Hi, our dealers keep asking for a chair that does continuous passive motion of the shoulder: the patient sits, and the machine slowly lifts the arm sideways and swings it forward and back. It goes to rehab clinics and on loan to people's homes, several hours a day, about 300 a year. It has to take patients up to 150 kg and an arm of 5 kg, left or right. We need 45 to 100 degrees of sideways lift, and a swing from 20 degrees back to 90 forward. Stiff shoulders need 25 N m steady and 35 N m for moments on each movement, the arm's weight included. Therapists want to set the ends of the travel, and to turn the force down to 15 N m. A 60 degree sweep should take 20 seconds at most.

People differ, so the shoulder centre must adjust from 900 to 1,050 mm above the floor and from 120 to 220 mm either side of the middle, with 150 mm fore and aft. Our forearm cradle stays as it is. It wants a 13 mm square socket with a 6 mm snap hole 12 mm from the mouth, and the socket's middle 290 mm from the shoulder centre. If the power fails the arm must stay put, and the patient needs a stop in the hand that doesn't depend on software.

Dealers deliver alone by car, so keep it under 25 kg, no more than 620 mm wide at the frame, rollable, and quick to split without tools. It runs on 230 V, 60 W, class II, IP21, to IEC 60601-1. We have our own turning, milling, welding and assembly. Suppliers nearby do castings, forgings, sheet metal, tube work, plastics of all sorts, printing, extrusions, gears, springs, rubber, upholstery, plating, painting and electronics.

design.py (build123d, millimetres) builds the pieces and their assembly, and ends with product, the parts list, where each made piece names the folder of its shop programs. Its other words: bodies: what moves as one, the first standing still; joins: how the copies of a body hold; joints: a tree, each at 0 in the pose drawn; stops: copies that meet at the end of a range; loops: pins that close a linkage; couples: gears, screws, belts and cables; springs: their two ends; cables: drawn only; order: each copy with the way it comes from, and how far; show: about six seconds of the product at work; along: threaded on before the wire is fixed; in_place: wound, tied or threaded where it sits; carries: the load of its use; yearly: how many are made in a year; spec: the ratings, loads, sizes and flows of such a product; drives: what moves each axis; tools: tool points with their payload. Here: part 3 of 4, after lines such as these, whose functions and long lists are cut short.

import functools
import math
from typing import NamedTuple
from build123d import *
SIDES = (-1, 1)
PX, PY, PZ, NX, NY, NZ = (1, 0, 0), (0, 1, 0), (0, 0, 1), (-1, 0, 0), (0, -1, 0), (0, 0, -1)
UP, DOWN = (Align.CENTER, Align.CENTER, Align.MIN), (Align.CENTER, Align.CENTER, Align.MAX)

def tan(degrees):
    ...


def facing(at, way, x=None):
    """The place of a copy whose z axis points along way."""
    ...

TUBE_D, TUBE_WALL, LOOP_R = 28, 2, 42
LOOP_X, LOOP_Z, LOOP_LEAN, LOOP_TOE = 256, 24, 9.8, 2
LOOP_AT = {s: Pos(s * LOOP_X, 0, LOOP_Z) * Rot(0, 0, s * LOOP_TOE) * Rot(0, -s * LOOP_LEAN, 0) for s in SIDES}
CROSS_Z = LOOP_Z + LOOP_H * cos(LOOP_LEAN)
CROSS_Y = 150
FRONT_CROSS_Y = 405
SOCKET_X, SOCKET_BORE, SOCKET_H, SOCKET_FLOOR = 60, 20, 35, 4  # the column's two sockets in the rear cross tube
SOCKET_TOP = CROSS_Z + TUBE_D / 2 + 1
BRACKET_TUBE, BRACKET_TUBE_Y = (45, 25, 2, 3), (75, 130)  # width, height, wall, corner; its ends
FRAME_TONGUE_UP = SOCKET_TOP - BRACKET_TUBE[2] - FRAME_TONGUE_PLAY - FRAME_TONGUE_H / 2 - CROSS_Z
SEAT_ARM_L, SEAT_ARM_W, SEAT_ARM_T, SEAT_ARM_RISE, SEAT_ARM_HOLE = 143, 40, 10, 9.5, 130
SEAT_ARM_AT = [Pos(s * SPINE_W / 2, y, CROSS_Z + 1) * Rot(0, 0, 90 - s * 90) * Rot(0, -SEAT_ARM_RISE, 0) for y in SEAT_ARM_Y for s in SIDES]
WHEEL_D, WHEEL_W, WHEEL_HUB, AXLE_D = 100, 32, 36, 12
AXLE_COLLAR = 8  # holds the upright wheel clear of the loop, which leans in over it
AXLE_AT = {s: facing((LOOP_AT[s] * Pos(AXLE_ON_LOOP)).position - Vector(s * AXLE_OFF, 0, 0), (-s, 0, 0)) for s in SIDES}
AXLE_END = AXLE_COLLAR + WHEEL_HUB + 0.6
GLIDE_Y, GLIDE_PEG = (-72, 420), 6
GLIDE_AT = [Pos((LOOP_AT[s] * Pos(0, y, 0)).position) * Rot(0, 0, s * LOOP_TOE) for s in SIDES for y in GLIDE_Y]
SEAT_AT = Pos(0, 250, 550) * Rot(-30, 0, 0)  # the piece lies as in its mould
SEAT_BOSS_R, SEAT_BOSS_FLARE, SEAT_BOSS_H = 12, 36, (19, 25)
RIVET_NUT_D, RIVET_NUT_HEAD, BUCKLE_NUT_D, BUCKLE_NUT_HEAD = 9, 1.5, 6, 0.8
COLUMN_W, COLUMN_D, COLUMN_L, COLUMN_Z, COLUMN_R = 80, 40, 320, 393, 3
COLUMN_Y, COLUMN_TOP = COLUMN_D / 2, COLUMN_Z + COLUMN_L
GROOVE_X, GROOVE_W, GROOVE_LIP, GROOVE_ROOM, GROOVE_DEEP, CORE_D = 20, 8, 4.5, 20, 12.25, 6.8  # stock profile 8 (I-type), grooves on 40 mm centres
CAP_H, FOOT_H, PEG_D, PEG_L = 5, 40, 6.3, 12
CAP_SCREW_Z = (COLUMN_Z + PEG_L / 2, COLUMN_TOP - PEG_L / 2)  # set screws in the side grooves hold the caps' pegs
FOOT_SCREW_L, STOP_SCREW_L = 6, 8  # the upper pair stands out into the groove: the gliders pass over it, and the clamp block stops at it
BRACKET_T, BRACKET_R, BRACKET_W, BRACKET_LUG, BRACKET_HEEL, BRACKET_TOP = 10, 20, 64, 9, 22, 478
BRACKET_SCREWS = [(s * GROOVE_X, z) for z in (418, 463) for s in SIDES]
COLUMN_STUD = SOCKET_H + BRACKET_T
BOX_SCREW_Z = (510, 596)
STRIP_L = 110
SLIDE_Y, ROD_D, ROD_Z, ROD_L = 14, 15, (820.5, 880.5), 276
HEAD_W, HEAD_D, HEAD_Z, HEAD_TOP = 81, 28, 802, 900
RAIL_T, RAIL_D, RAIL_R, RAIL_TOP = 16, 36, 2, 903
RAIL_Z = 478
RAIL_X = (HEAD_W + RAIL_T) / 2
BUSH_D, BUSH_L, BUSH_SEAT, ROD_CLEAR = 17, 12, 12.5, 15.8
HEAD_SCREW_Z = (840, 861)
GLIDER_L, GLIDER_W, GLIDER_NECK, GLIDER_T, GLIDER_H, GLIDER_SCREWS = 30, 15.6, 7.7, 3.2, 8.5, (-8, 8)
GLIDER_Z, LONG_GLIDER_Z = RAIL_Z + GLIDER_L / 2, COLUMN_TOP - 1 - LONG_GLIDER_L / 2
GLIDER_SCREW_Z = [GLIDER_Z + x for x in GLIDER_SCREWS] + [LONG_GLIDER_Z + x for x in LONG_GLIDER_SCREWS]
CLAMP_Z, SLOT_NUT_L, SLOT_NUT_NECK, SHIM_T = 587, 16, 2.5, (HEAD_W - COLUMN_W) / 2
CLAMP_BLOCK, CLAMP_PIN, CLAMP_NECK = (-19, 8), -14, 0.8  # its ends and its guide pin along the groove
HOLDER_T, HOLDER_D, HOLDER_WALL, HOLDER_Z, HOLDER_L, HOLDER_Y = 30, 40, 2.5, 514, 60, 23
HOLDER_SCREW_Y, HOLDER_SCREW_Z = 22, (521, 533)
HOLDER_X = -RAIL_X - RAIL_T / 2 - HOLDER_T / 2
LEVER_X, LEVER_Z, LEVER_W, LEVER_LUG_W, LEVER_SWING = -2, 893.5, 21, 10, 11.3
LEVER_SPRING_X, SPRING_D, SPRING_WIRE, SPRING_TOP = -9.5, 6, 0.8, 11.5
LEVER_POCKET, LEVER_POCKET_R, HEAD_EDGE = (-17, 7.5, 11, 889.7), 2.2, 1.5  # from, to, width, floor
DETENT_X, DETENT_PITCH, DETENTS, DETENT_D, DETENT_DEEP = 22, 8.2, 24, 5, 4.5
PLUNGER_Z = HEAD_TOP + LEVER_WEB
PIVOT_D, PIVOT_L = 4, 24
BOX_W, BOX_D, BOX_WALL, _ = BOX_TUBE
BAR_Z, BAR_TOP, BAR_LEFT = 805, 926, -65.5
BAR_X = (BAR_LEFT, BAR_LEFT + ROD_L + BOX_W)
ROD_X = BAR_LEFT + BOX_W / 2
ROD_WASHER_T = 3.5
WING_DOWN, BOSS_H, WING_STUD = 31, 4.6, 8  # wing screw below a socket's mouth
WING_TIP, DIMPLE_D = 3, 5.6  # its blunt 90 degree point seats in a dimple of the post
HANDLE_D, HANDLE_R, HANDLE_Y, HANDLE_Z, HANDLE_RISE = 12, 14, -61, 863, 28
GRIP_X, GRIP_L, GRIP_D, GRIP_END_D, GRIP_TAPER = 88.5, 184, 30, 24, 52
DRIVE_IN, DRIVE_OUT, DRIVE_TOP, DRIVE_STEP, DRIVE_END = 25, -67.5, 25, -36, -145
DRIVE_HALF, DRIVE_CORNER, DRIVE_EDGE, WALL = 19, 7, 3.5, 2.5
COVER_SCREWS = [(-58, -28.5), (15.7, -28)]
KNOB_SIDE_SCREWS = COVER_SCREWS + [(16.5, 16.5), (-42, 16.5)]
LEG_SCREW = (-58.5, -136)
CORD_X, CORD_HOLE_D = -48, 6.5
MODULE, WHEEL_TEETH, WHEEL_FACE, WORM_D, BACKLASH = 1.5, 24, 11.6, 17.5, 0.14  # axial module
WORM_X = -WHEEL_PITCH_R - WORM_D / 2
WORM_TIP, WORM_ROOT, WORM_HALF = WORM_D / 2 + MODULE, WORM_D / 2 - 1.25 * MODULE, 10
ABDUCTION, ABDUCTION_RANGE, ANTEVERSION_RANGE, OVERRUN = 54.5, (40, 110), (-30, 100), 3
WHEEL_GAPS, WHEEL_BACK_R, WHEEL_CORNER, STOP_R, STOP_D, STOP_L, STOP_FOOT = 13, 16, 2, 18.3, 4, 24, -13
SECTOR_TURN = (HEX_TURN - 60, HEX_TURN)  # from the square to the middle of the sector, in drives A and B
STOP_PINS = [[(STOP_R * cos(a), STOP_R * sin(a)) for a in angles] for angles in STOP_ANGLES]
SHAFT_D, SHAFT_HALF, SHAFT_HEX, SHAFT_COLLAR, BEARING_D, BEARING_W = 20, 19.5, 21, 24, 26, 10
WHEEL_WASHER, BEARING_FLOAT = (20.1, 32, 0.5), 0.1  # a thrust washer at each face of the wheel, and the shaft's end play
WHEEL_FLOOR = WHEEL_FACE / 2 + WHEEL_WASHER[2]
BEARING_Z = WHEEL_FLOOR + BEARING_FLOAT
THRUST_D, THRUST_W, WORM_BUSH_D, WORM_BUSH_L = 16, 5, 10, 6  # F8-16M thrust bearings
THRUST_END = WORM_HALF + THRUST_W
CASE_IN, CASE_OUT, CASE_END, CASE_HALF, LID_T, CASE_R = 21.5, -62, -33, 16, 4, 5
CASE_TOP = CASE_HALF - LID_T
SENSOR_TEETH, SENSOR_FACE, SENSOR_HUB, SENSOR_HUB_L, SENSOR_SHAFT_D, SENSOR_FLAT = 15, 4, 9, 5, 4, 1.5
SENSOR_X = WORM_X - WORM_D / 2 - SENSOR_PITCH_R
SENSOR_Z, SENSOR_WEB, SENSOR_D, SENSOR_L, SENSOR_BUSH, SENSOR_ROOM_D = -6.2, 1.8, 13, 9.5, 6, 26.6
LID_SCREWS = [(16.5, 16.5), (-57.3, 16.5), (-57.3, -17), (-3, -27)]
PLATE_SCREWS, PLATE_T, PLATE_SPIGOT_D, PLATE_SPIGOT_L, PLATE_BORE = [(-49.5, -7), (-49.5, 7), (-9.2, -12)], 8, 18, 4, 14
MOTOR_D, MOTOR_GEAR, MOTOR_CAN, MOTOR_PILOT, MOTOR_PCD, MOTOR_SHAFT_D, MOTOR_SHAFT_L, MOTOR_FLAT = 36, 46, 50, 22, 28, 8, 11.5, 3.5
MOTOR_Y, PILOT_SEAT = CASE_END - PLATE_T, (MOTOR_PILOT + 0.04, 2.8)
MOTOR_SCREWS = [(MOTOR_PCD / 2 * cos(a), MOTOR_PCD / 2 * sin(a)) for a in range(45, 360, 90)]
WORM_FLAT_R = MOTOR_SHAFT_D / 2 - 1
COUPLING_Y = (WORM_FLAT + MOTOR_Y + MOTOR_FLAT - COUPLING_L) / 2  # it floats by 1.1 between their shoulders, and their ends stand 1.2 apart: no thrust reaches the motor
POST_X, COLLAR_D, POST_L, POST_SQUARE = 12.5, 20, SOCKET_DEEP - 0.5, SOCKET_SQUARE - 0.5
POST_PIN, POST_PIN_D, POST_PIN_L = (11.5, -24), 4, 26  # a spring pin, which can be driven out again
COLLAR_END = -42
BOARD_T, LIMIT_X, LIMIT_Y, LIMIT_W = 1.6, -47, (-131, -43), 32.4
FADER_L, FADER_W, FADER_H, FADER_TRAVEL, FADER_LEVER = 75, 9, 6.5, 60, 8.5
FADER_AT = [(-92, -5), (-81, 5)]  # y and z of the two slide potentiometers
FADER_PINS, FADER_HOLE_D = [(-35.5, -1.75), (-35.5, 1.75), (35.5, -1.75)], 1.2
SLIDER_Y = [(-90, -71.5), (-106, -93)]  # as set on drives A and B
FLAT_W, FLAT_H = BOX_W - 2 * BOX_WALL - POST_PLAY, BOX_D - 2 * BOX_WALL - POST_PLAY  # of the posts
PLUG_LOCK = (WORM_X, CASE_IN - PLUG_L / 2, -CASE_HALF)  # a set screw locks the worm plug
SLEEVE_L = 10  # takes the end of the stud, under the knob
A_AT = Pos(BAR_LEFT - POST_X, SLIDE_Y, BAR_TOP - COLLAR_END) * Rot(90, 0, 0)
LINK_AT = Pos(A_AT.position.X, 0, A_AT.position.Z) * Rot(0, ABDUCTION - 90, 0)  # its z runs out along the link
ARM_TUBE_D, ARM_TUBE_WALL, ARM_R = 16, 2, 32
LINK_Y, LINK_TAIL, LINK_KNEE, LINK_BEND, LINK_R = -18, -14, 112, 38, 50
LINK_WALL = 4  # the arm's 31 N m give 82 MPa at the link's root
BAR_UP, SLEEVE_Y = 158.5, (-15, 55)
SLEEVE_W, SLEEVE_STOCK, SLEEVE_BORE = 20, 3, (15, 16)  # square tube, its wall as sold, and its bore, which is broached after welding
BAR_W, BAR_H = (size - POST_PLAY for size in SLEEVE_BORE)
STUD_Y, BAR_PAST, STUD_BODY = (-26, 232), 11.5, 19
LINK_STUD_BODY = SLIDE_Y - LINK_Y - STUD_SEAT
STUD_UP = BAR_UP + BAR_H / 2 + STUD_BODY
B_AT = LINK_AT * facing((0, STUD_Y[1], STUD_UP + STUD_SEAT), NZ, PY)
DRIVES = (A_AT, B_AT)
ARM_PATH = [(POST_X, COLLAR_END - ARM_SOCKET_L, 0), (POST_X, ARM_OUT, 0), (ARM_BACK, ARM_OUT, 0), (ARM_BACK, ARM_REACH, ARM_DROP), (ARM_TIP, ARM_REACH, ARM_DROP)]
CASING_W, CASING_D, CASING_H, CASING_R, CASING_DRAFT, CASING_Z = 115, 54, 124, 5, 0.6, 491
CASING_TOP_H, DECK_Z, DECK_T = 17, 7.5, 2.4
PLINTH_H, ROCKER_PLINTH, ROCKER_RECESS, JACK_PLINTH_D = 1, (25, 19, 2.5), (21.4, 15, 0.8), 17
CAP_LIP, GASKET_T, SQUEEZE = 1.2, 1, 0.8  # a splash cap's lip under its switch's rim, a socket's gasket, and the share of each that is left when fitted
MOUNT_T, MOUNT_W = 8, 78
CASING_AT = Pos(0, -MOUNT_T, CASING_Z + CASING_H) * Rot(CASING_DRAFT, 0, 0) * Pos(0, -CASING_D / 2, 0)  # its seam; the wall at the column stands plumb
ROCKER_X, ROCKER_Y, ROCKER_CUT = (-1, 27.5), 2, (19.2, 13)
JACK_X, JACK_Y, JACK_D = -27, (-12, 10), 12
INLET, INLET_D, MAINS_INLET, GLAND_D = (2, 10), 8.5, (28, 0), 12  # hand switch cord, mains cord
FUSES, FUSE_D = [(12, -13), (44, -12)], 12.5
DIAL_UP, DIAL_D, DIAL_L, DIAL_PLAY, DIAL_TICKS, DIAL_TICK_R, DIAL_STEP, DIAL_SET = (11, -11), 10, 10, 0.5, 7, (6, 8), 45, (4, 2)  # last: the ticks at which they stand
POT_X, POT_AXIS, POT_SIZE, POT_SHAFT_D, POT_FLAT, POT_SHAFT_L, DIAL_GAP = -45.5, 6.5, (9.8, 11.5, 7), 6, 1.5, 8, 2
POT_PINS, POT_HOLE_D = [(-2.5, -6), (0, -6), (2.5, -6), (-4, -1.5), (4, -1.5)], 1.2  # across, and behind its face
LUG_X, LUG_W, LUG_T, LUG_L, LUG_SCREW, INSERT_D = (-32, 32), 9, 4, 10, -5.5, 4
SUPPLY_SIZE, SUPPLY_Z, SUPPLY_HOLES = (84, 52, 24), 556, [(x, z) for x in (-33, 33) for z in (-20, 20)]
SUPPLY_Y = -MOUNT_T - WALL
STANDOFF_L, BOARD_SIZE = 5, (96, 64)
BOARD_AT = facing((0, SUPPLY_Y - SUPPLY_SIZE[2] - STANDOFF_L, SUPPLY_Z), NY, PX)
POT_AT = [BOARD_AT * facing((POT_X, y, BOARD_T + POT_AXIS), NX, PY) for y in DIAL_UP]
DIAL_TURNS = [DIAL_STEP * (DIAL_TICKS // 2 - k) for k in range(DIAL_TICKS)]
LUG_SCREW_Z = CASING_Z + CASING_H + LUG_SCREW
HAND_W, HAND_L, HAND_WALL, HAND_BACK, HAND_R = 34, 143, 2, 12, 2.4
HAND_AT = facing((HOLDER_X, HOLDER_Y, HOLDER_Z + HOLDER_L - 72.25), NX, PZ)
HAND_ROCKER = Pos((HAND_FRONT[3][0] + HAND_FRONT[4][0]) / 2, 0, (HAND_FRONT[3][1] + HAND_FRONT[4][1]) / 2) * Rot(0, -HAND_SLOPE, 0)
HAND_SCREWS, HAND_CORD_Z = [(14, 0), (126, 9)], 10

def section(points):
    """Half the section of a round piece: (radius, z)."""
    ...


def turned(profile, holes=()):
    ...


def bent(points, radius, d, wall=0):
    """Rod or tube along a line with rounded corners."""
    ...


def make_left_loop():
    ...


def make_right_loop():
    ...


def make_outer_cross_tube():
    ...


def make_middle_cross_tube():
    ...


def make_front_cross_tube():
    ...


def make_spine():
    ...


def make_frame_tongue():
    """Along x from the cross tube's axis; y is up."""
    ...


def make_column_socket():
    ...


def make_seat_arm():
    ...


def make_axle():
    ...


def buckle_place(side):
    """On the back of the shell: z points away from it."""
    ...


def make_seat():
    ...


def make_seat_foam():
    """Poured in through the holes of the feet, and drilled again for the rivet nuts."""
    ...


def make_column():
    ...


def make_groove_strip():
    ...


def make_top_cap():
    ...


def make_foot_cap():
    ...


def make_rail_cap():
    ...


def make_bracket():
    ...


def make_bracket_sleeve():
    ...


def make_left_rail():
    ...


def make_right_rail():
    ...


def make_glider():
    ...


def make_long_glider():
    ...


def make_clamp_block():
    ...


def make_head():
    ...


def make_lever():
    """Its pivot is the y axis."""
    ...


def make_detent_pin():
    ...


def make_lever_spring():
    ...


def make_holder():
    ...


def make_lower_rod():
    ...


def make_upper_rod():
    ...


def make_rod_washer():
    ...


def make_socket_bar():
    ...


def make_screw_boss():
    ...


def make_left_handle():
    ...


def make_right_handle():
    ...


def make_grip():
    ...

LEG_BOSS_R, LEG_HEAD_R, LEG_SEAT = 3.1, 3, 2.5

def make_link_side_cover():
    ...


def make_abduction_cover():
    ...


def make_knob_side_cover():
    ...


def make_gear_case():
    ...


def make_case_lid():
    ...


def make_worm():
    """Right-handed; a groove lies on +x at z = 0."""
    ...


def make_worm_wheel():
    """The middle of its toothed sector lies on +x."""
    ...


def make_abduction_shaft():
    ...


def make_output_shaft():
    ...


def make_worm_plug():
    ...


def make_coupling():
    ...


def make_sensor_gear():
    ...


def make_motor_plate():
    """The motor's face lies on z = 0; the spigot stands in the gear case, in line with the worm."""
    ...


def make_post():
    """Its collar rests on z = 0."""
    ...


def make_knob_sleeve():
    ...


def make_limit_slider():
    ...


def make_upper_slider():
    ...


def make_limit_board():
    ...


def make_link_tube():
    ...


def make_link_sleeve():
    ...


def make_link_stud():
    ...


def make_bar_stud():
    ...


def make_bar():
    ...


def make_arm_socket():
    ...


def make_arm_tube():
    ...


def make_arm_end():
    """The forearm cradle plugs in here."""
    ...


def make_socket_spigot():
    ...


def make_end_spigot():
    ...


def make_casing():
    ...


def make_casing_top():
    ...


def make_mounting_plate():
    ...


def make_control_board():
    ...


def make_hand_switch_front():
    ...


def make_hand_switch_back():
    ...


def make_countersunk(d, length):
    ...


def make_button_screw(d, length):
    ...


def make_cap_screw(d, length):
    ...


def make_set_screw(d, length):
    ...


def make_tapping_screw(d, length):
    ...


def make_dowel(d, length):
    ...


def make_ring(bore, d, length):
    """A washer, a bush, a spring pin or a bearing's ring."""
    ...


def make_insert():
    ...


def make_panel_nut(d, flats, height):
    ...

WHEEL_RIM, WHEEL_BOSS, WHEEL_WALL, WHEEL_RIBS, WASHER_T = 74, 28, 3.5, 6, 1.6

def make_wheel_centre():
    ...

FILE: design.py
def make_wheel_tread():
    with BuildPart() as tread:
        with Locations((0, 0, WHEEL_HUB / 2)):
            Cylinder(WHEEL_D / 2, WHEEL_W)
            fillet(tread.edges().filter_by(GeomType.CIRCLE), 5)
            Cylinder(WHEEL_RIM / 2, WHEEL_W, mode=Mode.SUBTRACT)
    return tread.part


def make_glide():
    """Its origin lies on the tube's axis."""
    with BuildPart() as glide:
        with Locations((0, 0, -LOOP_Z)):
            Box(20, 40, LOOP_Z - 10.5, align=UP)
        fillet(glide.edges().filter_by(Axis.Z), 6)
        Cylinder(TUBE_D / 2, 50, rotation=(90, 0, 0), mode=Mode.SUBTRACT)
        r, barb = GLIDE_PEG / 2 - 0.05, 0.6 + TUBE_WALL - TUBE_D / 2  # a split peg snaps behind the tube's wall
        revolve(section([(0, -TUBE_D / 2 - 1), (r, -TUBE_D / 2 - 1), (r, barb), (r + 0.4, barb), (r - 0.8, barb + 3), (0, barb + 3)]), Axis.Z)
        with Locations((0, 0, -TUBE_D / 2 - 2)):
            Box(GLIDE_PEG + 2, 1.6, 10, align=UP, mode=Mode.SUBTRACT)
    return glide.part


RIVET_NUT_L, BUCKLE_NUT_L, RIVET_NUT_THREAD = 12.5, 10.5, 6.5


def make_rivet_nut(d, body, head, length):
    neck, r, flange, free = RIVET_NUT_THREAD - length, body / 2, 0.73 * body, 0.6 * d
    return turned([(d / 2, -length), (r - 0.5, -length), (r, 0.5 - length), (r, 0), (flange, 0), (flange, head), (free, head), (free, neck), (d / 2, neck)])


BUCKLE_L, BUCKLE_WIRE, BUCKLE_T, BUCKLE_BARS = 50, 3, 1.5, [(7.5, 12), (25, 8)]


def buckle_leaf(bar, foot):
    """A strip that is curled round one side of the loop."""
    with BuildSketch(Plane.YZ, mode=Mode.PRIVATE) as leaf:
        with Locations(bar):
            Circle(BUCKLE_WIRE / 2 + BUCKLE_T)
        Polygon(*foot, align=None)
        with Locations(bar):
            Circle(BUCKLE_WIRE / 2, mode=Mode.SUBTRACT)
    return leaf.sketch


def make_buckle_base():
    y, z = BUCKLE_BARS[0]
    with BuildPart() as base:
        extrude(buckle_leaf((y, z), [(y + 0.5, 0.9), (y + 2, 0.9), (y + 3, z), (y + 1.5, z)]), amount=BUCKLE_L / 2, both=True)
        with BuildSketch():
            Circle(11)
            with Locations((0, y + 1.5)):
                Rectangle(22, y + 1.5, align=(Align.CENTER, Align.MAX))
                Rectangle(22, 5, align=(Align.CENTER, Align.MIN), mode=Mode.SUBTRACT)
            Circle(2.25, mode=Mode.SUBTRACT)
        extrude(amount=BUCKLE_T)
    return base.part


def make_buckle_flap():
    y, z = BUCKLE_BARS[1]
    with BuildPart() as flap:
        extrude(buckle_leaf((y, z), [(y - 0.7, z + 2.9), (y - 14, z - 1.5), (y - 13.5, z - 2.9), (y, z + 1.5)]), amount=BUCKLE_L / 2, both=True)
    return flap.part


def make_buckle_loop():
    (y0, z0), (y1, z1), x = *BUCKLE_BARS, BUCKLE_L / 2 + 4.5
    return bent([(0.2, y0, z0), (x, y0, z0), (x, y1, z1), (-x, y1, z1), (-x, y0, z0), (-0.2, y0, z0)], 3.5, BUCKLE_WIRE)


def make_slot_nut():
    """Bears under the groove's lips at z = 0; the groove runs along x."""
    half = [(3.9, SLOT_NUT_NECK), (3.9, 0), (6.75, 0), (6.75, -3), (4.75, -5)]
    with BuildPart() as nut:
        with BuildSketch(Plane.YZ):
            Polygon(*half[::-1], *[(-y, z) for y, z in half], align=None)
        extrude(amount=SLOT_NUT_L / 2, both=True)
        Cylinder(3, 12, mode=Mode.SUBTRACT)
    return nut.part


def make_stud(d, length, hub_d, hub_h, tip=None):
    """The steel of a knob: its shoulder lies on z = 0."""
    tip = tip or 0.8 * d
    return turned([(0, -length), (tip / 2, -length), (d / 2, (d - tip) / 2 - length), (d / 2, 0), (hub_d / 2, 0), (hub_d / 2, hub_h), (0, hub_h)])


def make_star_knob(d, hub_d, hub_h, height):
    with BuildPart() as knob:
        with BuildSketch(Plane.XY.offset(hub_h)) as star:
            Circle(d / 2)
            with PolarLocations(0.6 * d, 7):
                Circle(0.16 * d, mode=Mode.SUBTRACT)
            fillet(star.vertices(), 0.06 * d)
        extrude(amount=height - hub_h)
        fillet(knob.faces().filter_by(Plane.XY).edges(), 1.2)
        Cylinder(hub_d / 2, hub_h, align=UP)
        Cylinder(4, hub_h, align=UP, mode=Mode.SUBTRACT)
    return knob.part


WING_L, WING_T, WING_HUB, WING_TOP = 32, 12, 4.6, 17.6
CLAMP_WING_L, CLAMP_HUB, CLAMP_TOP, CLAMP_STUD = 40, 16, 27, 25


def make_wing(length, low, top, hub_d=0):
    """An oval grip with a domed back."""
    with BuildPart() as wing:
        with BuildSketch(Plane.XY.offset(low)):
            SlotCenterToCenter(length - 5, 5)
            Ellipse(length / 2 - 1, WING_T / 2)
            make_hull()
        extrude(amount=top - low)
        with BuildSketch(Plane.XZ):
            with Locations((0, (low + top) / 2)):
                Ellipse(0.66 * length, (top - low) / 2 + 0.2)
        extrude(amount=WING_T, both=True, mode=Mode.INTERSECT)
        if hub_d:
            Cylinder(hub_d / 2, low + 3, align=UP)
            Cylinder(4, low, align=UP, mode=Mode.SUBTRACT)
    return wing.part


def make_tube_plug():
    r = ARM_TUBE_D / 2 - LINK_WALL + 0.04
    ribs = [p for z in (-9, -6, -3) for p in ((r - 1, z - 1.5), (r, z - 0.8), (r, z), (r - 1, z))]
    return turned([(0, -10.5), *ribs, (r - 1, 0), (ARM_TUBE_D / 2, 0), (ARM_TUBE_D / 2, 3), (ARM_TUBE_D / 2 - 1.5, 4.5), (0, 4.5)])


MOTOR_END, MOTOR_TAB, MOTOR_THREAD = -MOTOR_GEAR - MOTOR_CAN, 11, 7


def make_gear_motor():
    """Its front face lies on z = 0."""
    r = MOTOR_D / 2
    with BuildPart() as motor:
        revolve(section([(0, MOTOR_END - 2), (5.5, MOTOR_END - 2), (5.5, MOTOR_END), (r - 1.5, MOTOR_END), (r - 0.5, MOTOR_END + 1), (r - 0.5, -MOTOR_GEAR), (r, -MOTOR_GEAR), (r, -0.4), (r - 0.4, 0),
                         (MOTOR_PILOT / 2, 0), (MOTOR_PILOT / 2, 2.5), (MOTOR_SHAFT_D / 2 + 0.03, 2.5), (MOTOR_SHAFT_D / 2 + 0.03, -12), (0, -12)]), Axis.Z)
        with Locations(*MOTOR_SCREWS):
            Cylinder(1.5, MOTOR_THREAD, align=DOWN, mode=Mode.SUBTRACT)
        with Locations(*[(0, s * MOTOR_TAB, MOTOR_END) for s in SIDES]):
            Box(3, 0.5, 3, align=DOWN)
    return motor.part


def make_motor_shaft():
    with BuildPart() as shaft:
        revolve(section([(0, -11.95), (MOTOR_SHAFT_D / 2, -11.95), (MOTOR_SHAFT_D / 2, MOTOR_SHAFT_L - 0.4), (MOTOR_SHAFT_D / 2 - 0.4, MOTOR_SHAFT_L), (0, MOTOR_SHAFT_L)]), Axis.Z)
        with Locations((0, -WORM_FLAT_R, MOTOR_FLAT)):
            Box(10, 2, MOTOR_SHAFT_L, align=(Align.CENTER, Align.MAX, Align.MIN), mode=Mode.SUBTRACT)
    return shaft.part


THRUST_SPLIT, NEEDLE_D, NEEDLE_IN = 3.6, 2, 1


def make_needle_cup():
    r, race, lip = BEARING_D / 2, SHAFT_D / 2 + NEEDLE_D + 0.01, SHAFT_D / 2 + 0.4
    half = [(r, 0.8), (r - 0.8, 0), (lip, 0), (lip, NEEDLE_IN - 0.05), (race, NEEDLE_IN - 0.05)]
    return turned(half + [(x, BEARING_W - z) for x, z in half[::-1]])


def make_thrust_race():
    """The housing washer of a thrust bearing; shaft washer and balls stand below it."""
    return turned([(4.1, THRUST_SPLIT), (THRUST_D / 2, THRUST_SPLIT), (THRUST_D / 2, THRUST_W), (4.1, THRUST_W)])

SENSOR_BUSH_L, SENSOR_SHAFT_L, SENSOR_LUGS = 4, 13.2, -6.8


def make_sensor():
    """Its mounting face lies on z = 0."""
    bore = SENSOR_SHAFT_D / 2 + 0.03
    with BuildPart() as sensor:
        revolve(section([(0, -SENSOR_L), (SENSOR_D / 2, -SENSOR_L), (SENSOR_D / 2, 0), (SENSOR_BUSH / 2, 0), (SENSOR_BUSH / 2, SENSOR_BUSH_L), (bore, SENSOR_BUSH_L), (bore, -6), (0, -6)]), Axis.Z)
        with Locations((-SENSOR_D / 2, 0, SENSOR_LUGS)):
            Box(4, 5.6, 3)  # its outlet lies in the case's notch, and keeps it from turning
    return sensor.part


def make_sensor_shaft():
    with BuildPart() as shaft:
        with Locations((0, 0, -5.95)):
            Cylinder(SENSOR_SHAFT_D / 2, SENSOR_SHAFT_L + 5.95, align=UP)
        with Locations((0, -SENSOR_FLAT, -SENSOR_Z - SENSOR_FACE / 2)):
            Box(SENSOR_SHAFT_D, 2, SENSOR_SHAFT_L, align=(Align.CENTER, Align.MAX, Align.MIN), mode=Mode.SUBTRACT)
    return shaft.part


def make_fader():
    """Its top lies on z = 0."""
    with BuildPart() as body:
        Box(FADER_L, FADER_W, FADER_H, align=DOWN)
        with Locations((0, 0, -1)):
            Box(FADER_TRAVEL + 8, FADER_W - 2, 3, align=DOWN, mode=Mode.SUBTRACT)
        Box(FADER_TRAVEL + 5, 1.8, 2, mode=Mode.SUBTRACT)
        with Locations(*[(x, y, -FADER_H) for x, y in FADER_PINS]):
            Cylinder(0.5, BOARD_T + 0.6, align=DOWN)
    return body.part


def make_fader_lever():
    with BuildPart() as lever:
        with Locations((0, 0, -3.95)):
            Box(8, FADER_W - 2.1, 2.9, align=UP)
            Box(4, 1.2, FADER_LEVER + 2.95, align=UP)
    return lever.part


CORD_D, MAINS_D, GUARD_L, INLET_GUARD_L, HAND_GUARD_L = 4, 5.2, 14, 28, 22


def make_cord_guard(hole, wall, cord, length, ribs=0):
    """Grips a cord and snaps into a wall whose outside lies on z = 0."""
    root, tip = hole / 2 + 1.2, cord / 2 + 1
    outside = [(root, 0.1), (root, 2)]
    for k in range(ribs):
        z, r = 2 + (length - 2) * k / ribs, root + (tip - root) * k / ribs
        outside += [(r - 0.8, z + 0.2), (r - 0.8, z + 1.2), (r, z + 1.4), (r, z + (length - 2) / ribs - 0.2)]
    return turned([(cord / 2, -wall - 2.2), (hole / 2 - 0.3, -wall - 2.2), (hole / 2 + 0.6, -wall - 0.8), (hole / 2 + 0.6, -wall - 0.1), (hole / 2, -wall - 0.1), (hole / 2, 0.1),
                   *outside, (tip, length), (cord / 2, length)])


GLAND_THREAD, GLAND_NUT_H = 8, 5


def make_cord_gland():
    """Its cap draws the clamping fingers shut on the cord; it seats on z = 0."""
    ribs = [p for k in range(5) for r, z in [(5.8 - 0.4 * k, 12 + 3.2 * k)] for p in ((r - 0.8, z), (r - 0.8, z + 1.2), (r, z + 1.2), (r, z + 3.2))]
    with BuildPart() as gland:
        revolve(section([(MAINS_D / 2, -GLAND_THREAD), (GLAND_D / 2, -GLAND_THREAD), (GLAND_D / 2, 0), (7, 0), (7, 10), (6, 12), *ribs, (MAINS_D / 2, INLET_GUARD_L)]), Axis.Z)
        add(make_panel_nut(GLAND_D, 15, 4))
    return gland.part


ROCKER_RIM, ROCKER_DEPTH, ROCKER_TILT, ROCKER_TAB_L = (21, 15, 2), 12.5, 10, 7.5
ROCKER_TABS = [(x, y) for x in (-5, 5) for y in (-3.3, 3.3)]


def make_switch():
    """Its rim seats on the panel at z = 0."""
    length, width = ROCKER_CUT
    with BuildPart() as housing:
        Box(*ROCKER_RIM, align=UP)
        fillet(housing.edges().filter_by(Axis.Z), 1)
        Box(length - 0.2, width - 0.2, ROCKER_DEPTH, align=DOWN)
        with BuildSketch(Plane.XZ):  # snap wedges
            Polygon((length / 2 - 0.2, -2.2), (length / 2 + 0.5, -2.9), (length / 2 - 0.2, -8), align=None)
            mirror(about=Plane.YZ)
        extrude(amount=3, both=True)
        with Locations((0, 0, -4.6)):
            Box(length - 2.3, width - 1.7, 10, align=UP, mode=Mode.SUBTRACT)
        with Locations(Location((0, 0, 1), (90, 0, 0))):
            Cylinder(0.65, width - 0.8, mode=Mode.SUBTRACT)
        with Locations(*[(x, y, -ROCKER_DEPTH) for x, y in ROCKER_TABS]):
            Box(0.8, 4.8, ROCKER_TAB_L, align=DOWN)
    return housing.part


def make_rocker():
    """Its pivot is the y axis."""
    r = ROCKER_CUT[0] / 2 - 1.3
    with BuildPart() as rocker:
        with BuildSketch(Plane.XZ):
            Circle(r)
            Polygon((-r, -2), (r, -2), (r, 1.3 + r * tan(ROCKER_TILT)), (0, 1.3), (-r, 1.3 + r * tan(ROCKER_TILT)), align=None, mode=Mode.INTERSECT)
        extrude(amount=ROCKER_CUT[1] / 2 - 1, both=True)
        Cylinder(0.6, ROCKER_CUT[1] - 0.9, rotation=(90, 0, 0))
    return rocker.part


def make_splash_cap():
    """It is stretched over the switch's rim, which presses its lip on the plinth."""
    length, width, _ = ROCKER_RIM
    with BuildPart() as cap:
        with Locations((0, 0, -CAP_LIP)):
            Box(length + 3, width + 3, 6.5 + CAP_LIP, align=UP)
        fillet(cap.edges().group_by(Axis.Z)[1:][0] + cap.edges().group_by(Axis.Z)[-1], 1.8)
        with BuildSketch():
            RectangleRounded(length, width, 1)
        extrude(amount=5.5, mode=Mode.SUBTRACT)
        Box(*ROCKER_CUT, 2 * CAP_LIP, mode=Mode.SUBTRACT)
    return cap.part


def make_force_pot():
    """Its face lies on z = 0, and the board on its +y side."""
    with BuildPart() as body:
        with Locations((0, POT_AXIS)):
            Box(*POT_SIZE, align=(Align.CENTER, Align.MAX, Align.MAX))
        Cylinder(POT_SHAFT_D / 2 + 0.03, POT_SIZE[2] - 2, align=DOWN, mode=Mode.SUBTRACT)
        with Locations(*[facing((x, POT_AXIS, z), PY) for x, z in POT_PINS]):
            Cylinder(0.5, BOARD_T + 0.6, align=UP)
    return body.part


def make_force_pot_shaft():
    with BuildPart() as shaft:
        with Locations((0, 0, POT_SHAFT_L)):
            Cylinder(POT_SHAFT_D / 2, POT_SHAFT_L + POT_SIZE[2] - 2.05, align=DOWN)
        with Locations((-POT_FLAT, 0, DIAL_GAP)):
            Box(POT_SHAFT_D, POT_SHAFT_D, POT_SHAFT_L, align=(Align.MAX, Align.CENTER, Align.MIN), mode=Mode.SUBTRACT)
    return shaft.part


def make_force_dial():
    """Its slot runs out at the rim on +x, as a pointer."""
    with BuildPart() as dial:
        with Locations((0, 0, DIAL_GAP)):
            Cylinder(DIAL_D / 2, DIAL_L, align=UP)
        chamfer(dial.edges().filter_by(GeomType.CIRCLE), 0.4)
        add(make_force_pot_shaft(), mode=Mode.SUBTRACT)
        with Locations((1.5, 0, DIAL_GAP + DIAL_L)):
            Box(DIAL_D, 1.8, 4, mode=Mode.SUBTRACT)
    return dial.part


JACK_FLANGE, JACK_L, JACK_BORE, PLUG_BODY, PLUG_TOP, NUT_H = 1.5, 14, 9, 32, 60, 2.5
FUSE_L = 26


def make_socket():
    return turned([(0, -JACK_L), (4, -JACK_L), (4, -10), (JACK_D / 2, -10), (JACK_D / 2, 0), (7.5, 0), (7.5, JACK_FLANGE), (JACK_BORE / 2, JACK_FLANGE), (JACK_BORE / 2, -7), (0, -7)])


def make_drive_plug():
    """With its ribbed bend relief; it seats on its socket's flange at z = 0."""
    ribs = [p for k in range(9) for r, z in [(5.2 - 0.15 * k, PLUG_BODY + 3 * k)] for p in ((r - 1.2, z), (r - 1.2, z + 1.2), (r, z + 1.2), (r, z + 3))]
    with BuildPart() as plug:
        revolve(section([(0, -8), (JACK_BORE / 2 - 0.5, -8), (JACK_BORE / 2, -7.5), (JACK_BORE / 2, 0), (7, 0), (7, 6), (6.7, 7), (6.7, PLUG_BODY - 1.5), (5.3, PLUG_BODY), *ribs,
                         (3, PLUG_TOP), (CORD_D / 2, PLUG_TOP), (CORD_D / 2, PLUG_BODY), (0, PLUG_BODY)]), Axis.Z)
        with BuildSketch(Plane.XY.offset(7)):  # six facets to grip
            Circle(JACK_D)
            RegularPolygon(JACK_D / 2, 6, major_radius=False, mode=Mode.SUBTRACT)
        extrude(amount=PLUG_BODY - 7, mode=Mode.SUBTRACT)
    return plug.part


def make_fuse_holder():
    with BuildPart() as holder:
        revolve(section([(0, -FUSE_L), (1, -FUSE_L), (1, 4 - FUSE_L), (5, 4 - FUSE_L), (5, -10), (JACK_D / 2, -10), (JACK_D / 2, 0), (7.5, 0), (7.5, 2), (5.5, 2), (5.5, 4), (0, 4)]), Axis.Z)
        with Locations((0, 0, 4)):
            Box(12, 1.2, 2, mode=Mode.SUBTRACT)
        with Locations((0, 5, -16)):
            Box(2.8, 2, 0.5)
    return holder.part


SUPPLY_THREAD, SUPPLY_TERMINALS, TERMINAL_H = 6, (-14, -8, 26, 34), 5  # x of minus, plus, neutral and live; 29 mm part the two sides


def make_power_supply():
    """Its back lies on z = 0; the terminals are on its +y side."""
    w, h, t = SUPPLY_SIZE
    with BuildPart() as supply:
        Box(w, h, t, align=UP)
        fillet(supply.edges().filter_by(Axis.Z), 2)
        with Locations(*[(x, y, z) for x, y in SUPPLY_HOLES for z in (0, t)]):
            Cylinder(1.5, 2 * SUPPLY_THREAD + 2, mode=Mode.SUBTRACT)
        with Locations(*[(x, h / 2, t / 2) for x in SUPPLY_TERMINALS]):
            Box(5, 2 * TERMINAL_H, 8)
    return supply.part


def make_standoff():
    with BuildPart() as standoff:
        with BuildSketch():
            RegularPolygon(2.75, 6, major_radius=False)
        extrude(amount=STANDOFF_L)
        Cylinder(1.5, SUPPLY_THREAD, align=DOWN)
        with Locations((0, 0, STANDOFF_L)):
            Cylinder(1.5, 4, align=DOWN, mode=Mode.SUBTRACT)
    return standoff.part


EURO_H, EURO_L = 13.7, 52


def make_mains_plug():
    """CEE 7/16; the cord leaves along +z."""
    with BuildPart() as plug:
        with BuildSketch():
            Polygon((17.6, 0), (13, EURO_H / 2), (-13, EURO_H / 2), (-17.6, 0), (-13, -EURO_H / 2), (13, -EURO_H / 2), align=None)
        extrude(amount=34)
        with Locations((0, 0, 34)):
            Cone(5.5, 3.8, EURO_L - 34, align=UP)
        with Locations(*[(s * 9.3, 0) for s in SIDES]):
            Cylinder(2, 19, align=DOWN)
    return plug.part


# ================================================================ places
FLIP = Rot(180, 0, 0)
WHEEL_AT = [AXLE_AT[s] * Pos(0, 0, AXLE_COLLAR + 0.3) for s in SIDES]
SEAT_FEET = [arm * Pos(SEAT_ARM_HOLE, 0, 0) * FLIP for arm in SEAT_ARM_AT]
BUCKLE_AT = [buckle_place(s) * Pos(0, 0, BUCKLE_NUT_HEAD + 0.03) for s in SIDES]
DIAL_AT = [at * Rot(0, 0, DIAL_TURNS[k]) for at, k in zip(POT_AT, DIAL_SET)]
SUPPLY_AT = facing((0, SUPPLY_Y, SUPPLY_Z), NY, PX)
DECK_AT, FLOOR_AT = CASING_AT * Pos(0, 0, DECK_Z + DECK_T), CASING_AT * Pos(0, 0, -CASING_H) * FLIP
SWITCH_AT = [DECK_AT * Pos(x, ROCKER_Y, PLINTH_H + SQUEEZE * CAP_LIP) for x in ROCKER_X] + [HAND_AT * HAND_ROCKER]  # speed, mains, run and stop
JACK_UP = PLINTH_H + SQUEEZE * GASKET_T
JACK_AT = [DECK_AT * Pos(JACK_X, y, JACK_UP) for y in JACK_Y[::-1]]
HAND_GUARD_AT = HAND_AT * facing((HAND_L, 0, HAND_CORD_Z), PX)
MAINS_PLUG_AT = facing((690, -268, EURO_H / 2), NX, PY)
GLIDER_AT, LONG_GLIDER_AT = ([facing((s * HEAD_W / 2, COLUMN_Y, z), (-s, 0, 0), PZ) for s in SIDES] for z in (GLIDER_Z, LONG_GLIDER_Z))
GLIDER_SCREW_AT = [facing((s * (HEAD_W / 2 - GLIDER_H), COLUMN_Y, z), (-s, 0, 0)) for s in SIDES for z in GLIDER_SCREW_Z]
CLAMP_AT = facing((RAIL_X + RAIL_T / 2, COLUMN_Y, CLAMP_Z), PX, PZ)
ROD_ENDS = [facing((x + s * BOX_W / 2, SLIDE_Y, z), (s, 0, 0)) for s, x in zip(SIDES, BAR_X) for z in ROD_Z]
ARM_SOCKET_AT = B_AT * facing((POST_X, COLLAR_END, 0), PY, NX)
BOSS_AT = ([facing((x, SLIDE_Y - BOX_D / 2, BAR_TOP - WING_DOWN), NY, PX) * Rot(0, 0, turn) for x, turn in zip(BAR_X, (18, -62))]
           + [LINK_AT * facing((SLEEVE_W / 2, sum(SLEEVE_Y) / 2, BAR_UP), PX, PZ) * Rot(0, 0, 38), ARM_SOCKET_AT * facing((0, -BOX_D / 2, -WING_DOWN), NY, PZ)])
POST_REACH, BAR_REACH = (BOX_D - FLAT_H + DIMPLE_D - WING_TIP) / 2, (SLEEVE_W - BAR_W) / 2  # of a wing screw's tip, below its tube's face
WING_AT = [at * Pos(0, 0, WING_STUD - reach) for at, reach in zip(BOSS_AT, (POST_REACH, POST_REACH, BAR_REACH, POST_REACH))]
SHAFT_TURN = (90 - ABDUCTION, 0)
WHEEL_TURN = [shaft + sector for shaft, sector in zip(SHAFT_TURN, SECTOR_TURN)]
WORM_TURN = [(180 + WHEEL_TEETH * (turn - 180)) % 360 for turn in WHEEL_TURN]
SENSOR_TURN = [(180 - turn) / SENSOR_TEETH for turn in WORM_TURN]  # a gap faces the worm's thread
WORM_LINE = [at * facing((WORM_X, 0, 0), PY, PX) for at in DRIVES]
WORM_AT = [line * Rot(0, 0, turn) for line, turn in zip(WORM_LINE, WORM_TURN)]
MOTOR_AT = [line * Pos(0, 0, MOTOR_Y) for line in WORM_LINE]
SENSOR_AT = [at * Pos(SENSOR_X, 0, SENSOR_Z) for at in DRIVES]
SENSOR_GEAR_AT = [at * Pos(SENSOR_X, 0) * Rot(0, 0, turn) for at, turn in zip(DRIVES, SENSOR_TURN)]
BEARING_AT = [at * Pos(0, 0, z) for at in DRIVES for z in (-BEARING_Z - BEARING_W, BEARING_Z)]
THRUST_AT = [line * flip * Pos(0, 0, WORM_HALF) for line in WORM_LINE for flip in (FLIP, Pos())]
LIMIT_AT = [at * facing((LIMIT_X, 0, 0), NX, PY) for at in DRIVES]
FADER_PLACES = [at * Pos(y, -z, BOARD_T + FADER_H) for at in LIMIT_AT for y, z in FADER_AT]
SLIDER_AT = [at * Pos(y, -z, BOARD_T + FADER_H) for at, ys in zip(LIMIT_AT, SLIDER_Y) for y, (_, z) in zip(ys, FADER_AT)]
KNOB_AT = [at * Pos(0, 0, -SHAFT_HALF - SLEEVE_L) * FLIP for at in DRIVES]
KNOB, COLUMN_KNOB = (40, 15, 3, 12), (32, 12, 9, 19)  # across, hub, hub's length, height
KNOB_STUD = 16

if __name__ == "__main__":
    outer_tube, socket_bar, boss, rail_cap, rod_washer = make_outer_cross_tube(), make_socket_bar(), make_screw_boss(), make_rail_cap(), make_rod_washer()
    seat_arm, strip, glider, bar_stud = make_seat_arm(), make_groove_strip(), make_glider(), make_bar_stud()
    case, lid, worm, worm_wheel, link_cover = make_gear_case(), make_case_lid(), make_worm(), make_worm_wheel(), make_link_side_cover()
    sensor_gear, slot_nut, switch, rocker = make_sensor_gear(), make_slot_nut(), make_switch(), make_rocker()
    m3x6, m3x10, m3x14, tapping = make_countersunk(3, 6), make_countersunk(3, 10), make_countersunk(3, 14), make_tapping_screw(2.9, 9.5)
    wing, wing_stud, knob, column_knob = make_wing(WING_L, WING_HUB, WING_TOP), make_stud(6, WING_STUD, 10, WING_HUB, WING_TIP), make_star_knob(*KNOB), make_star_knob(*COLUMN_KNOB)
    assembly = Compound(children=[
        LOOP_AT[-1] * make_left_loop(),  # Left loop-1
        LOOP_AT[1] * make_right_loop(),  # Right loop-1
        *[Pos(0, CROSS_Y, CROSS_Z) * Rot(0, 90 - s * 90, 0) * outer_tube for s in SIDES],  # Outer cross tube
        Pos(0, CROSS_Y, CROSS_Z) * make_middle_cross_tube(),  # Middle cross tube-1
        Pos(0, FRONT_CROSS_Y, CROSS_Z) * make_front_cross_tube(),  # Front cross tube-1
        facing((0, CROSS_Y, CROSS_Z), PX, PY) * make_spine(),  # Spine-1
        facing((0, CROSS_Y, CROSS_Z + FRAME_TONGUE_UP), NX, NY) * make_frame_tongue(),  # Frame tongue-1
        *[Pos(s * SOCKET_X, CROSS_Y, SOCKET_TOP) * make_column_socket() for s in SIDES],  # Column socket
        *[at * seat_arm for at in SEAT_ARM_AT],  # Seat arm
        *[AXLE_AT[s] * make_axle() for s in SIDES],  # Axle
        *[at * make_wheel_centre() for at in WHEEL_AT],  # Wheel centre
        *[at * make_wheel_tread() for at in WHEEL_AT],  # Wheel tread
        *[AXLE_AT[s] * Pos(0, 0, AXLE_END) * make_ring(6.4, 18, WASHER_T) for s in SIDES],  # Axle washer
        *[AXLE_AT[s] * Pos(0, 0, AXLE_END + WASHER_T) * make_button_screw(6, 12) for s in SIDES],  # Axle screw
        *[at * make_glide() for at in GLIDE_AT],  # Floor glide
        SEAT_AT * make_seat(),  # Seat-1
        SEAT_AT * make_seat_foam(),  # Seat foam-1
        *[at * Pos(0, 0, -RIVET_NUT_HEAD) * make_rivet_nut(6, RIVET_NUT_D, RIVET_NUT_HEAD, RIVET_NUT_L) for at in SEAT_FEET],  # Rivet nut
        *[at * Pos(0, 0, -RIVET_NUT_HEAD) * make_ring(14, 2 * SEAT_BOSS_R, RIVET_NUT_HEAD) for at in SEAT_FEET],  # Seat washer
        *[at * Pos(0, 0, SEAT_ARM_T) * make_button_screw(6, 25) for at in SEAT_FEET],  # Seat screw
        *[at * Pos(0, 0, -BUCKLE_NUT_HEAD) * make_rivet_nut(4, BUCKLE_NUT_D, BUCKLE_NUT_HEAD, BUCKLE_NUT_L) for at in BUCKLE_AT],  # Buckle nut
        *[at * make_buckle_base() for at in BUCKLE_AT],  # Buckle base
        *[at * make_buckle_loop() for at in BUCKLE_AT],  # Buckle loop
        *[at * make_buckle_flap() for at in BUCKLE_AT],  # Buckle flap
        *[at * Pos(0, 0, BUCKLE_T) * make_button_screw(4, 12) for at in BUCKLE_AT],  # Buckle screw

        Pos(0, COLUMN_Y, COLUMN_Z) * make_column(),  # Column-1
        Pos(0, COLUMN_Y, COLUMN_TOP) * make_top_cap(),  # Top cap-1
        Pos(0, COLUMN_Y, COLUMN_Z) * FLIP * make_foot_cap(),  # Foot cap-1
        *[facing((s * (GROOVE_X + PEG_D / 2 + FOOT_SCREW_L), COLUMN_Y, CAP_SCREW_Z[0]), (s, 0, 0)) * make_set_screw(6, FOOT_SCREW_L) for s in SIDES],  # Foot cap screw
        *[facing((s * (GROOVE_X + PEG_D / 2 + STOP_SCREW_L), COLUMN_Y, CAP_SCREW_Z[1]), (s, 0, 0)) * make_set_screw(6, STOP_SCREW_L) for s in SIDES],  # Stop screw
        *[Pos(s * GROOVE_X, 0, z) * Rot(0, 0, 180) * strip for z in (COLUMN_Z, COLUMN_TOP - STRIP_L) for s in SIDES],  # Groove strip
        Pos(0, COLUMN_D, SOCKET_TOP) * make_bracket(),  # Bracket-1
        facing((0, BRACKET_TUBE_Y[0], SOCKET_TOP - BRACKET_TUBE[1] / 2), PY, PX) * make_bracket_sleeve(),  # Bracket sleeve-1
        *[facing((x, COLUMN_D - GROOVE_LIP, z), PY, PZ) * slot_nut for x, z in BRACKET_SCREWS],  # Slot nut
        *[facing((x, COLUMN_D + BRACKET_T, z), PY) * make_ring(6.4, 12, WASHER_T) for x, z in BRACKET_SCREWS],  # Bracket washer
        *[facing((x, COLUMN_D + BRACKET_T + WASHER_T, z), PY) * make_cap_screw(6, 20) for x, z in BRACKET_SCREWS],  # Bracket screw
        *[Pos(s * SOCKET_X, CROSS_Y, SOCKET_TOP - SOCKET_H) * FLIP * column_knob for s in SIDES],  # Column knob
        *[Pos(s * SOCKET_X, CROSS_Y, SOCKET_TOP - SOCKET_H) * FLIP * make_stud(6, COLUMN_STUD, 8, COLUMN_KNOB[2]) for s in SIDES],  # Column knob stud

        CASING_AT * make_casing(),  # Casing-1
        CASING_AT * make_casing_top(),  # Casing top-1
        facing((0, -MOUNT_T, SUPPLY_Z), PY, NX) * make_mounting_plate(),  # Mounting plate-1
        *[facing((s * GROOVE_X, COLUMN_D - GROOVE_DEEP, z), PY) * make_cap_screw(4, 35) for z in BOX_SCREW_Z for s in SIDES],  # Box screw
        *[facing((x, 0, SUPPLY_Z + z), PY) * make_countersunk(3, 16) for x, z in SUPPLY_HOLES],  # Supply screw
        *[facing((x, SUPPLY_Y, LUG_SCREW_Z), PY) * make_insert() for x in LUG_X],  # Lug insert
        *[facing((x, -MOUNT_T, LUG_SCREW_Z), PY) * make_button_screw(3, 6) for x in LUG_X],  # Lug screw
        SUPPLY_AT * make_power_supply(),  # Power supply-1
        *[BOARD_AT * Pos(x, y, -STANDOFF_L) * make_standoff() for x, y in SUPPLY_HOLES],  # Standoff
        BOARD_AT * make_control_board(),  # Control board-1
        *[BOARD_AT * Pos(x, y, BOARD_T) * make_button_screw(3, 5) for x, y in SUPPLY_HOLES],  # Board screw
        *[at * make_force_pot() for at in POT_AT],  # Force potentiometer
        *[at * make_force_pot_shaft() for at in DIAL_AT],  # Force potentiometer shaft
        *[at * make_force_dial() for at in DIAL_AT],  # Force dial
        *[at * switch for at in SWITCH_AT],  # Switch
        *[at * Pos(0, 0, 1) * Rot(0, -ROCKER_TILT, 0) * rocker for at in SWITCH_AT],  # Rocker
        *[at * make_splash_cap() for at in SWITCH_AT[:2]],  # Splash cap
        *[at * make_socket() for at in JACK_AT],  # Drive socket
        *[at * Pos(0, 0, -GASKET_T) * make_ring(JACK_D, 15, GASKET_T) for at in JACK_AT],  # Socket gasket
        *[at * Pos(0, 0, -JACK_UP - DECK_T - NUT_H) * make_panel_nut(JACK_D, 14, NUT_H) for at in JACK_AT],  # Socket nut
        *[at * Pos(0, 0, JACK_FLANGE) * make_drive_plug() for at in JACK_AT],  # Drive plug
        *[FLOOR_AT * Pos(x, y) * make_fuse_holder() for x, y in FUSES],  # Fuse holder
        *[FLOOR_AT * Pos(x, y, -WALL - NUT_H) * make_panel_nut(JACK_D, 14, NUT_H) for x, y in FUSES],  # Fuse holder nut
        FLOOR_AT * Pos(*INLET) * make_cord_guard(INLET_D, WALL, CORD_D, INLET_GUARD_L, 6),  # Switch cord guard-1
        FLOOR_AT * Pos(*MAINS_INLET) * make_cord_gland(),  # Mains cord guard-1
        FLOOR_AT * Pos(*MAINS_INLET, -WALL - GLAND_NUT_H) * make_panel_nut(GLAND_D, 17, GLAND_NUT_H),  # Gland nut-1
        MAINS_PLUG_AT * make_mains_plug(),  # Mains plug-1

        Pos(-RAIL_X, SLIDE_Y, RAIL_Z) * make_left_rail(),  # Left rail-1
        Pos(RAIL_X, SLIDE_Y, RAIL_Z) * make_right_rail(),  # Right rail-1
        Pos(0, SLIDE_Y, HEAD_TOP) * make_head(),  # Head-1

        *[facing((s * (RAIL_X + RAIL_T / 2), SLIDE_Y, z), (s, 0, 0)) * make_countersunk(6, 30) for s in SIDES for z in HEAD_SCREW_Z],  # Head screw
        *[Pos(s * RAIL_X, SLIDE_Y, RAIL_TOP) * rail_cap for s in SIDES],  # Rail cap
        *[facing((s * (RAIL_X + RAIL_T / 2 - BUSH_SEAT), SLIDE_Y, z), (s, 0, 0)) * make_ring(ROD_D, BUSH_D, BUSH_L) for s in SIDES for z in ROD_Z],  # Rod bush
        *[at * glider for at in GLIDER_AT],  # Glider
        *[at * make_long_glider() for at in LONG_GLIDER_AT],  # Long glider
        *[at * make_countersunk(4, 16) for at in GLIDER_SCREW_AT],  # Glider screw
        facing((HEAD_W / 2, COLUMN_Y, CLAMP_Z), NX, PZ) * make_clamp_block(),  # Clamp block-1
        facing((HEAD_W / 2 + 9, COLUMN_Y, CLAMP_Z + CLAMP_PIN), NX) * make_dowel(4, 16),  # Clamp pin-1
        facing((COLUMN_W / 2, COLUMN_Y, CLAMP_Z), PX) * make_ring(6, 18, SHIM_T),  # Clamp shim-1
        CLAMP_AT * make_wing(CLAMP_WING_L, CLAMP_HUB, CLAMP_TOP, CLAMP_HUB),  # Height wing-1
        CLAMP_AT * make_stud(6, CLAMP_STUD, 8, CLAMP_HUB),  # Height wing stud-1
        Pos(LEVER_X, SLIDE_Y, LEVER_Z) * make_lever(),  # Lever-1
        facing((LEVER_X, SLIDE_Y + HEAD_D / 2, LEVER_Z), NY) * make_ring(PIVOT_D - 1.6, PIVOT_D, PIVOT_L),  # Lever pin-1
        Pos(LEVER_X + LEVER_SPRING_X, SLIDE_Y, LEVER_POCKET[3]) * make_lever_spring(),  # Lever spring-1
        Pos(DETENT_X, SLIDE_Y, PLUNGER_Z) * make_detent_pin(),  # Detent pin-1
        Pos(HOLDER_X, HOLDER_Y, HOLDER_Z) * make_holder(),  # Holder-1
        *[facing((HOLDER_X + HOLDER_T / 2 - HOLDER_WALL, HOLDER_SCREW_Y, z), NX) * m3x10 for z in HOLDER_SCREW_Z],  # Holder screw
        HAND_AT * make_hand_switch_front(),  # Hand switch front-1
        HAND_AT * make_hand_switch_back(),  # Hand switch back-1
        *[HAND_AT * Pos(x, y, -LEG_SEAT) * FLIP * tapping for x, y in HAND_SCREWS],  # Hand switch screw
        HAND_GUARD_AT * make_cord_guard(CORD_HOLE_D, HAND_WALL, CORD_D, HAND_GUARD_L),  # Hand switch guard-1

        facing((ROD_X, SLIDE_Y, ROD_Z[0]), PX, PZ) * make_lower_rod(),  # Lower rod-1
        facing((ROD_X, SLIDE_Y, ROD_Z[1]), PX, PZ) * make_upper_rod(),  # Upper rod-1
        *[Pos(x, SLIDE_Y, BAR_TOP) * socket_bar for x in BAR_X],  # Socket bar
        *[at * rod_washer for at in ROD_ENDS],  # Rod washer
        *[at * Pos(0, 0, ROD_WASHER_T) * make_countersunk(5, 16) for at in ROD_ENDS],  # Rod screw
        Pos(BAR_X[0], HANDLE_Y, HANDLE_Z) * Rot(-HANDLE_RISE, 0, 0) * make_left_handle(),  # Left handle-1
        Pos(BAR_X[1], HANDLE_Y, HANDLE_Z) * Rot(-HANDLE_RISE, 0, 0) * make_right_handle(),  # Right handle-1
        facing((GRIP_X, HANDLE_Y, HANDLE_Z), PX) * make_grip(),  # Grip-1
        *[at * boss for at in BOSS_AT[:2]],  # Socket boss
        *[at * boss for at in BOSS_AT[2:]],  # Sleeve boss
        *[at * wing for at in WING_AT[:3]],  # Wing
        WING_AT[3] * wing,  # Red wing-1
        *[at * wing_stud for at in WING_AT],  # Wing stud

        *[at * case for at in DRIVES],  # Gear case
        *[at * lid for at in DRIVES],  # Case lid
        *[at * Pos(x, y, CASE_HALF) * m3x10 for at in DRIVES for x, y in LID_SCREWS],  # Lid screw
        *[at * facing((POST_X, COLLAR_END, 0), PY, PX) * make_post() for at in DRIVES],  # Post
        *[at * Pos(*POST_PIN, (CASE_TOP - CASE_HALF - POST_PIN_L) / 2) * make_ring(POST_PIN_D - 1.6, POST_PIN_D, POST_PIN_L) for at in DRIVES],  # Post pin
        *[at * Pos(x, y, STOP_FOOT) * make_dowel(STOP_D, STOP_L) for at, pins in zip(DRIVES, STOP_PINS) for x, y in pins],  # Stop pin
        A_AT * Rot(0, 0, SHAFT_TURN[0]) * make_abduction_shaft(),  # Abduction shaft-1
        B_AT * Rot(0, 0, SHAFT_TURN[1]) * make_output_shaft(),  # Output shaft-1
        *[at * Rot(0, 0, turn) * worm_wheel for at, turn in zip(DRIVES, WHEEL_TURN)],  # Worm wheel
        *[at * Pos(0, 0, z) * make_ring(*WHEEL_WASHER) for at in DRIVES for z in (-WHEEL_FLOOR, WHEEL_FACE / 2)],  # Wheel washer
        *[at * Pos(0, 0, NEEDLE_IN) * make_ring(SHAFT_D, SHAFT_D + 2 * NEEDLE_D, BEARING_W - 2 * NEEDLE_IN) for at in BEARING_AT],  # Bearing inner ring
        *[at * make_needle_cup() for at in BEARING_AT],  # Bearing outer ring
        *[at * worm for at in WORM_AT],  # Worm
        *[at * make_ring(MOTOR_SHAFT_D, THRUST_D - 0.2, THRUST_SPLIT) for at in THRUST_AT],  # Thrust bearing
        *[at * make_thrust_race() for at in THRUST_AT],  # Thrust bearing race
        *[at * Pos(0, 0, THRUST_W) * make_ring(MOTOR_SHAFT_D + 0.02, WORM_BUSH_D, WORM_BUSH_L) for at in THRUST_AT],  # Worm bush
        *[line * Pos(0, 0, THRUST_END) * make_worm_plug() for line in WORM_LINE],  # Worm plug
        *[at * facing(PLUG_LOCK, NZ) * make_set_screw(3, 5) for at in DRIVES],  # Plug screw
        *[at * Pos(0, 0, COUPLING_Y) * make_coupling() for at in WORM_AT],  # Coupling
        *[at * make_motor_plate() for at in MOTOR_AT],  # Motor plate
        *[at * make_gear_motor() for at in MOTOR_AT],  # Gear motor
        *[at * Pos(0, 0, MOTOR_Y) * make_motor_shaft() for at in WORM_AT],  # Motor shaft
        *[at * Pos(x, y, PLATE_T) * m3x14 for at in MOTOR_AT for x, y in MOTOR_SCREWS],  # Motor screw
        *[at * Pos(x - WORM_X, -z) * FLIP * make_button_screw(3, 16) for at in MOTOR_AT for x, z in PLATE_SCREWS],  # Plate screw
        *[at * make_sensor() for at in SENSOR_AT],  # Angle sensor
        *[at * Pos(0, 0, SENSOR_Z) * make_sensor_shaft() for at in SENSOR_GEAR_AT],  # Angle sensor shaft
        *[at * Pos(0, 0, SENSOR_WEB) * make_panel_nut(SENSOR_BUSH, 8, 2) for at in SENSOR_AT],  # Sensor nut
        *[at * sensor_gear for at in SENSOR_GEAR_AT],  # Sensor gear
        *[at * make_limit_board() for at in LIMIT_AT],  # Limit board
        *[at * make_fader() for at in FADER_PLACES],  # Slide potentiometer
        *[at * make_fader_lever() for at in SLIDER_AT],  # Slide potentiometer lever
        *[at * Pos(0, -FADER_AT[1][1]) * make_limit_slider() for at in SLIDER_AT[::2]],  # Limit slider
        *[at * Rot(0, 0, 180) * Pos(0, -FADER_AT[1][1]) * make_upper_slider() for at in SLIDER_AT[1::2]],  # Upper slider
        *[at * link_cover for at in DRIVES],  # Link side cover
        A_AT * make_abduction_cover(),  # Abduction cover-1
        B_AT * make_knob_side_cover(),  # Knob side cover-1
        *[at * Pos(x, y, DRIVE_HALF) * m3x6 for at in DRIVES for x, y in COVER_SCREWS],  # Link side screw
        *[at * Pos(x, y, -DRIVE_HALF) * FLIP * m3x6 for at in DRIVES for x, y in KNOB_SIDE_SCREWS],  # Knob side screw
        *[at * Pos(*LEG_SCREW, -LEG_SEAT) * FLIP * tapping for at in DRIVES],  # Leg screw
        *[at * facing((CORD_X, DRIVE_END, 0), NY) * make_cord_guard(CORD_HOLE_D, WALL, CORD_D, GUARD_L) for at in DRIVES],  # Drive cord guard
        *[at * Pos(0, 0, -SLEEVE_L) * make_knob_sleeve() for at in KNOB_AT],  # Knob sleeve
        *[at * knob for at in KNOB_AT],  # Drive knob
        *[at * make_stud(5, KNOB_STUD, 8, KNOB[2]) for at in KNOB_AT],  # Drive knob stud

        LINK_AT * make_link_tube(),  # Link tube-1
        LINK_AT * facing((0, LINK_Y + LINK_STUD_BODY, 0), PY, PX) * make_link_stud(),  # Link stud-1
        LINK_AT * facing((0, SLEEVE_Y[0], BAR_UP), PY, PX) * make_link_sleeve(),  # Link sleeve-1
        LINK_AT * facing((0, LINK_Y, LINK_TAIL), NZ) * make_tube_plug(),  # Tube plug-1
        LINK_AT * Pos(0, 0, BAR_UP) * make_bar(),  # Bar-1
        *[LINK_AT * Pos(0, y, STUD_UP) * bar_stud for y in STUD_Y],  # Bar stud
        *[LINK_AT * facing((0, y, BAR_UP - BAR_H / 2), NZ) * make_cap_screw(6, 16) for y in STUD_Y],  # Bar screw
        ARM_SOCKET_AT * make_arm_socket(),  # Arm socket-1
        B_AT * facing(ARM_PATH[0], NY, NX) * make_socket_spigot(),  # Socket spigot-1
        B_AT * make_arm_tube(),  # Arm tube-1
        B_AT * facing(ARM_PATH[-1], NX, PY) * make_end_spigot(),  # End spigot-1
        B_AT * facing(ARM_PATH[-1], PX, PY) * make_arm_end(),  # Arm end-1
    ])


# ================================================================ cables
def point(place, *local):
    return [round(v, 2) for v in (place * Pos(*local)).position]


def way(place, direction):
    return [round(v, 5) for v in (place * Pos(*direction)).position - place.position]
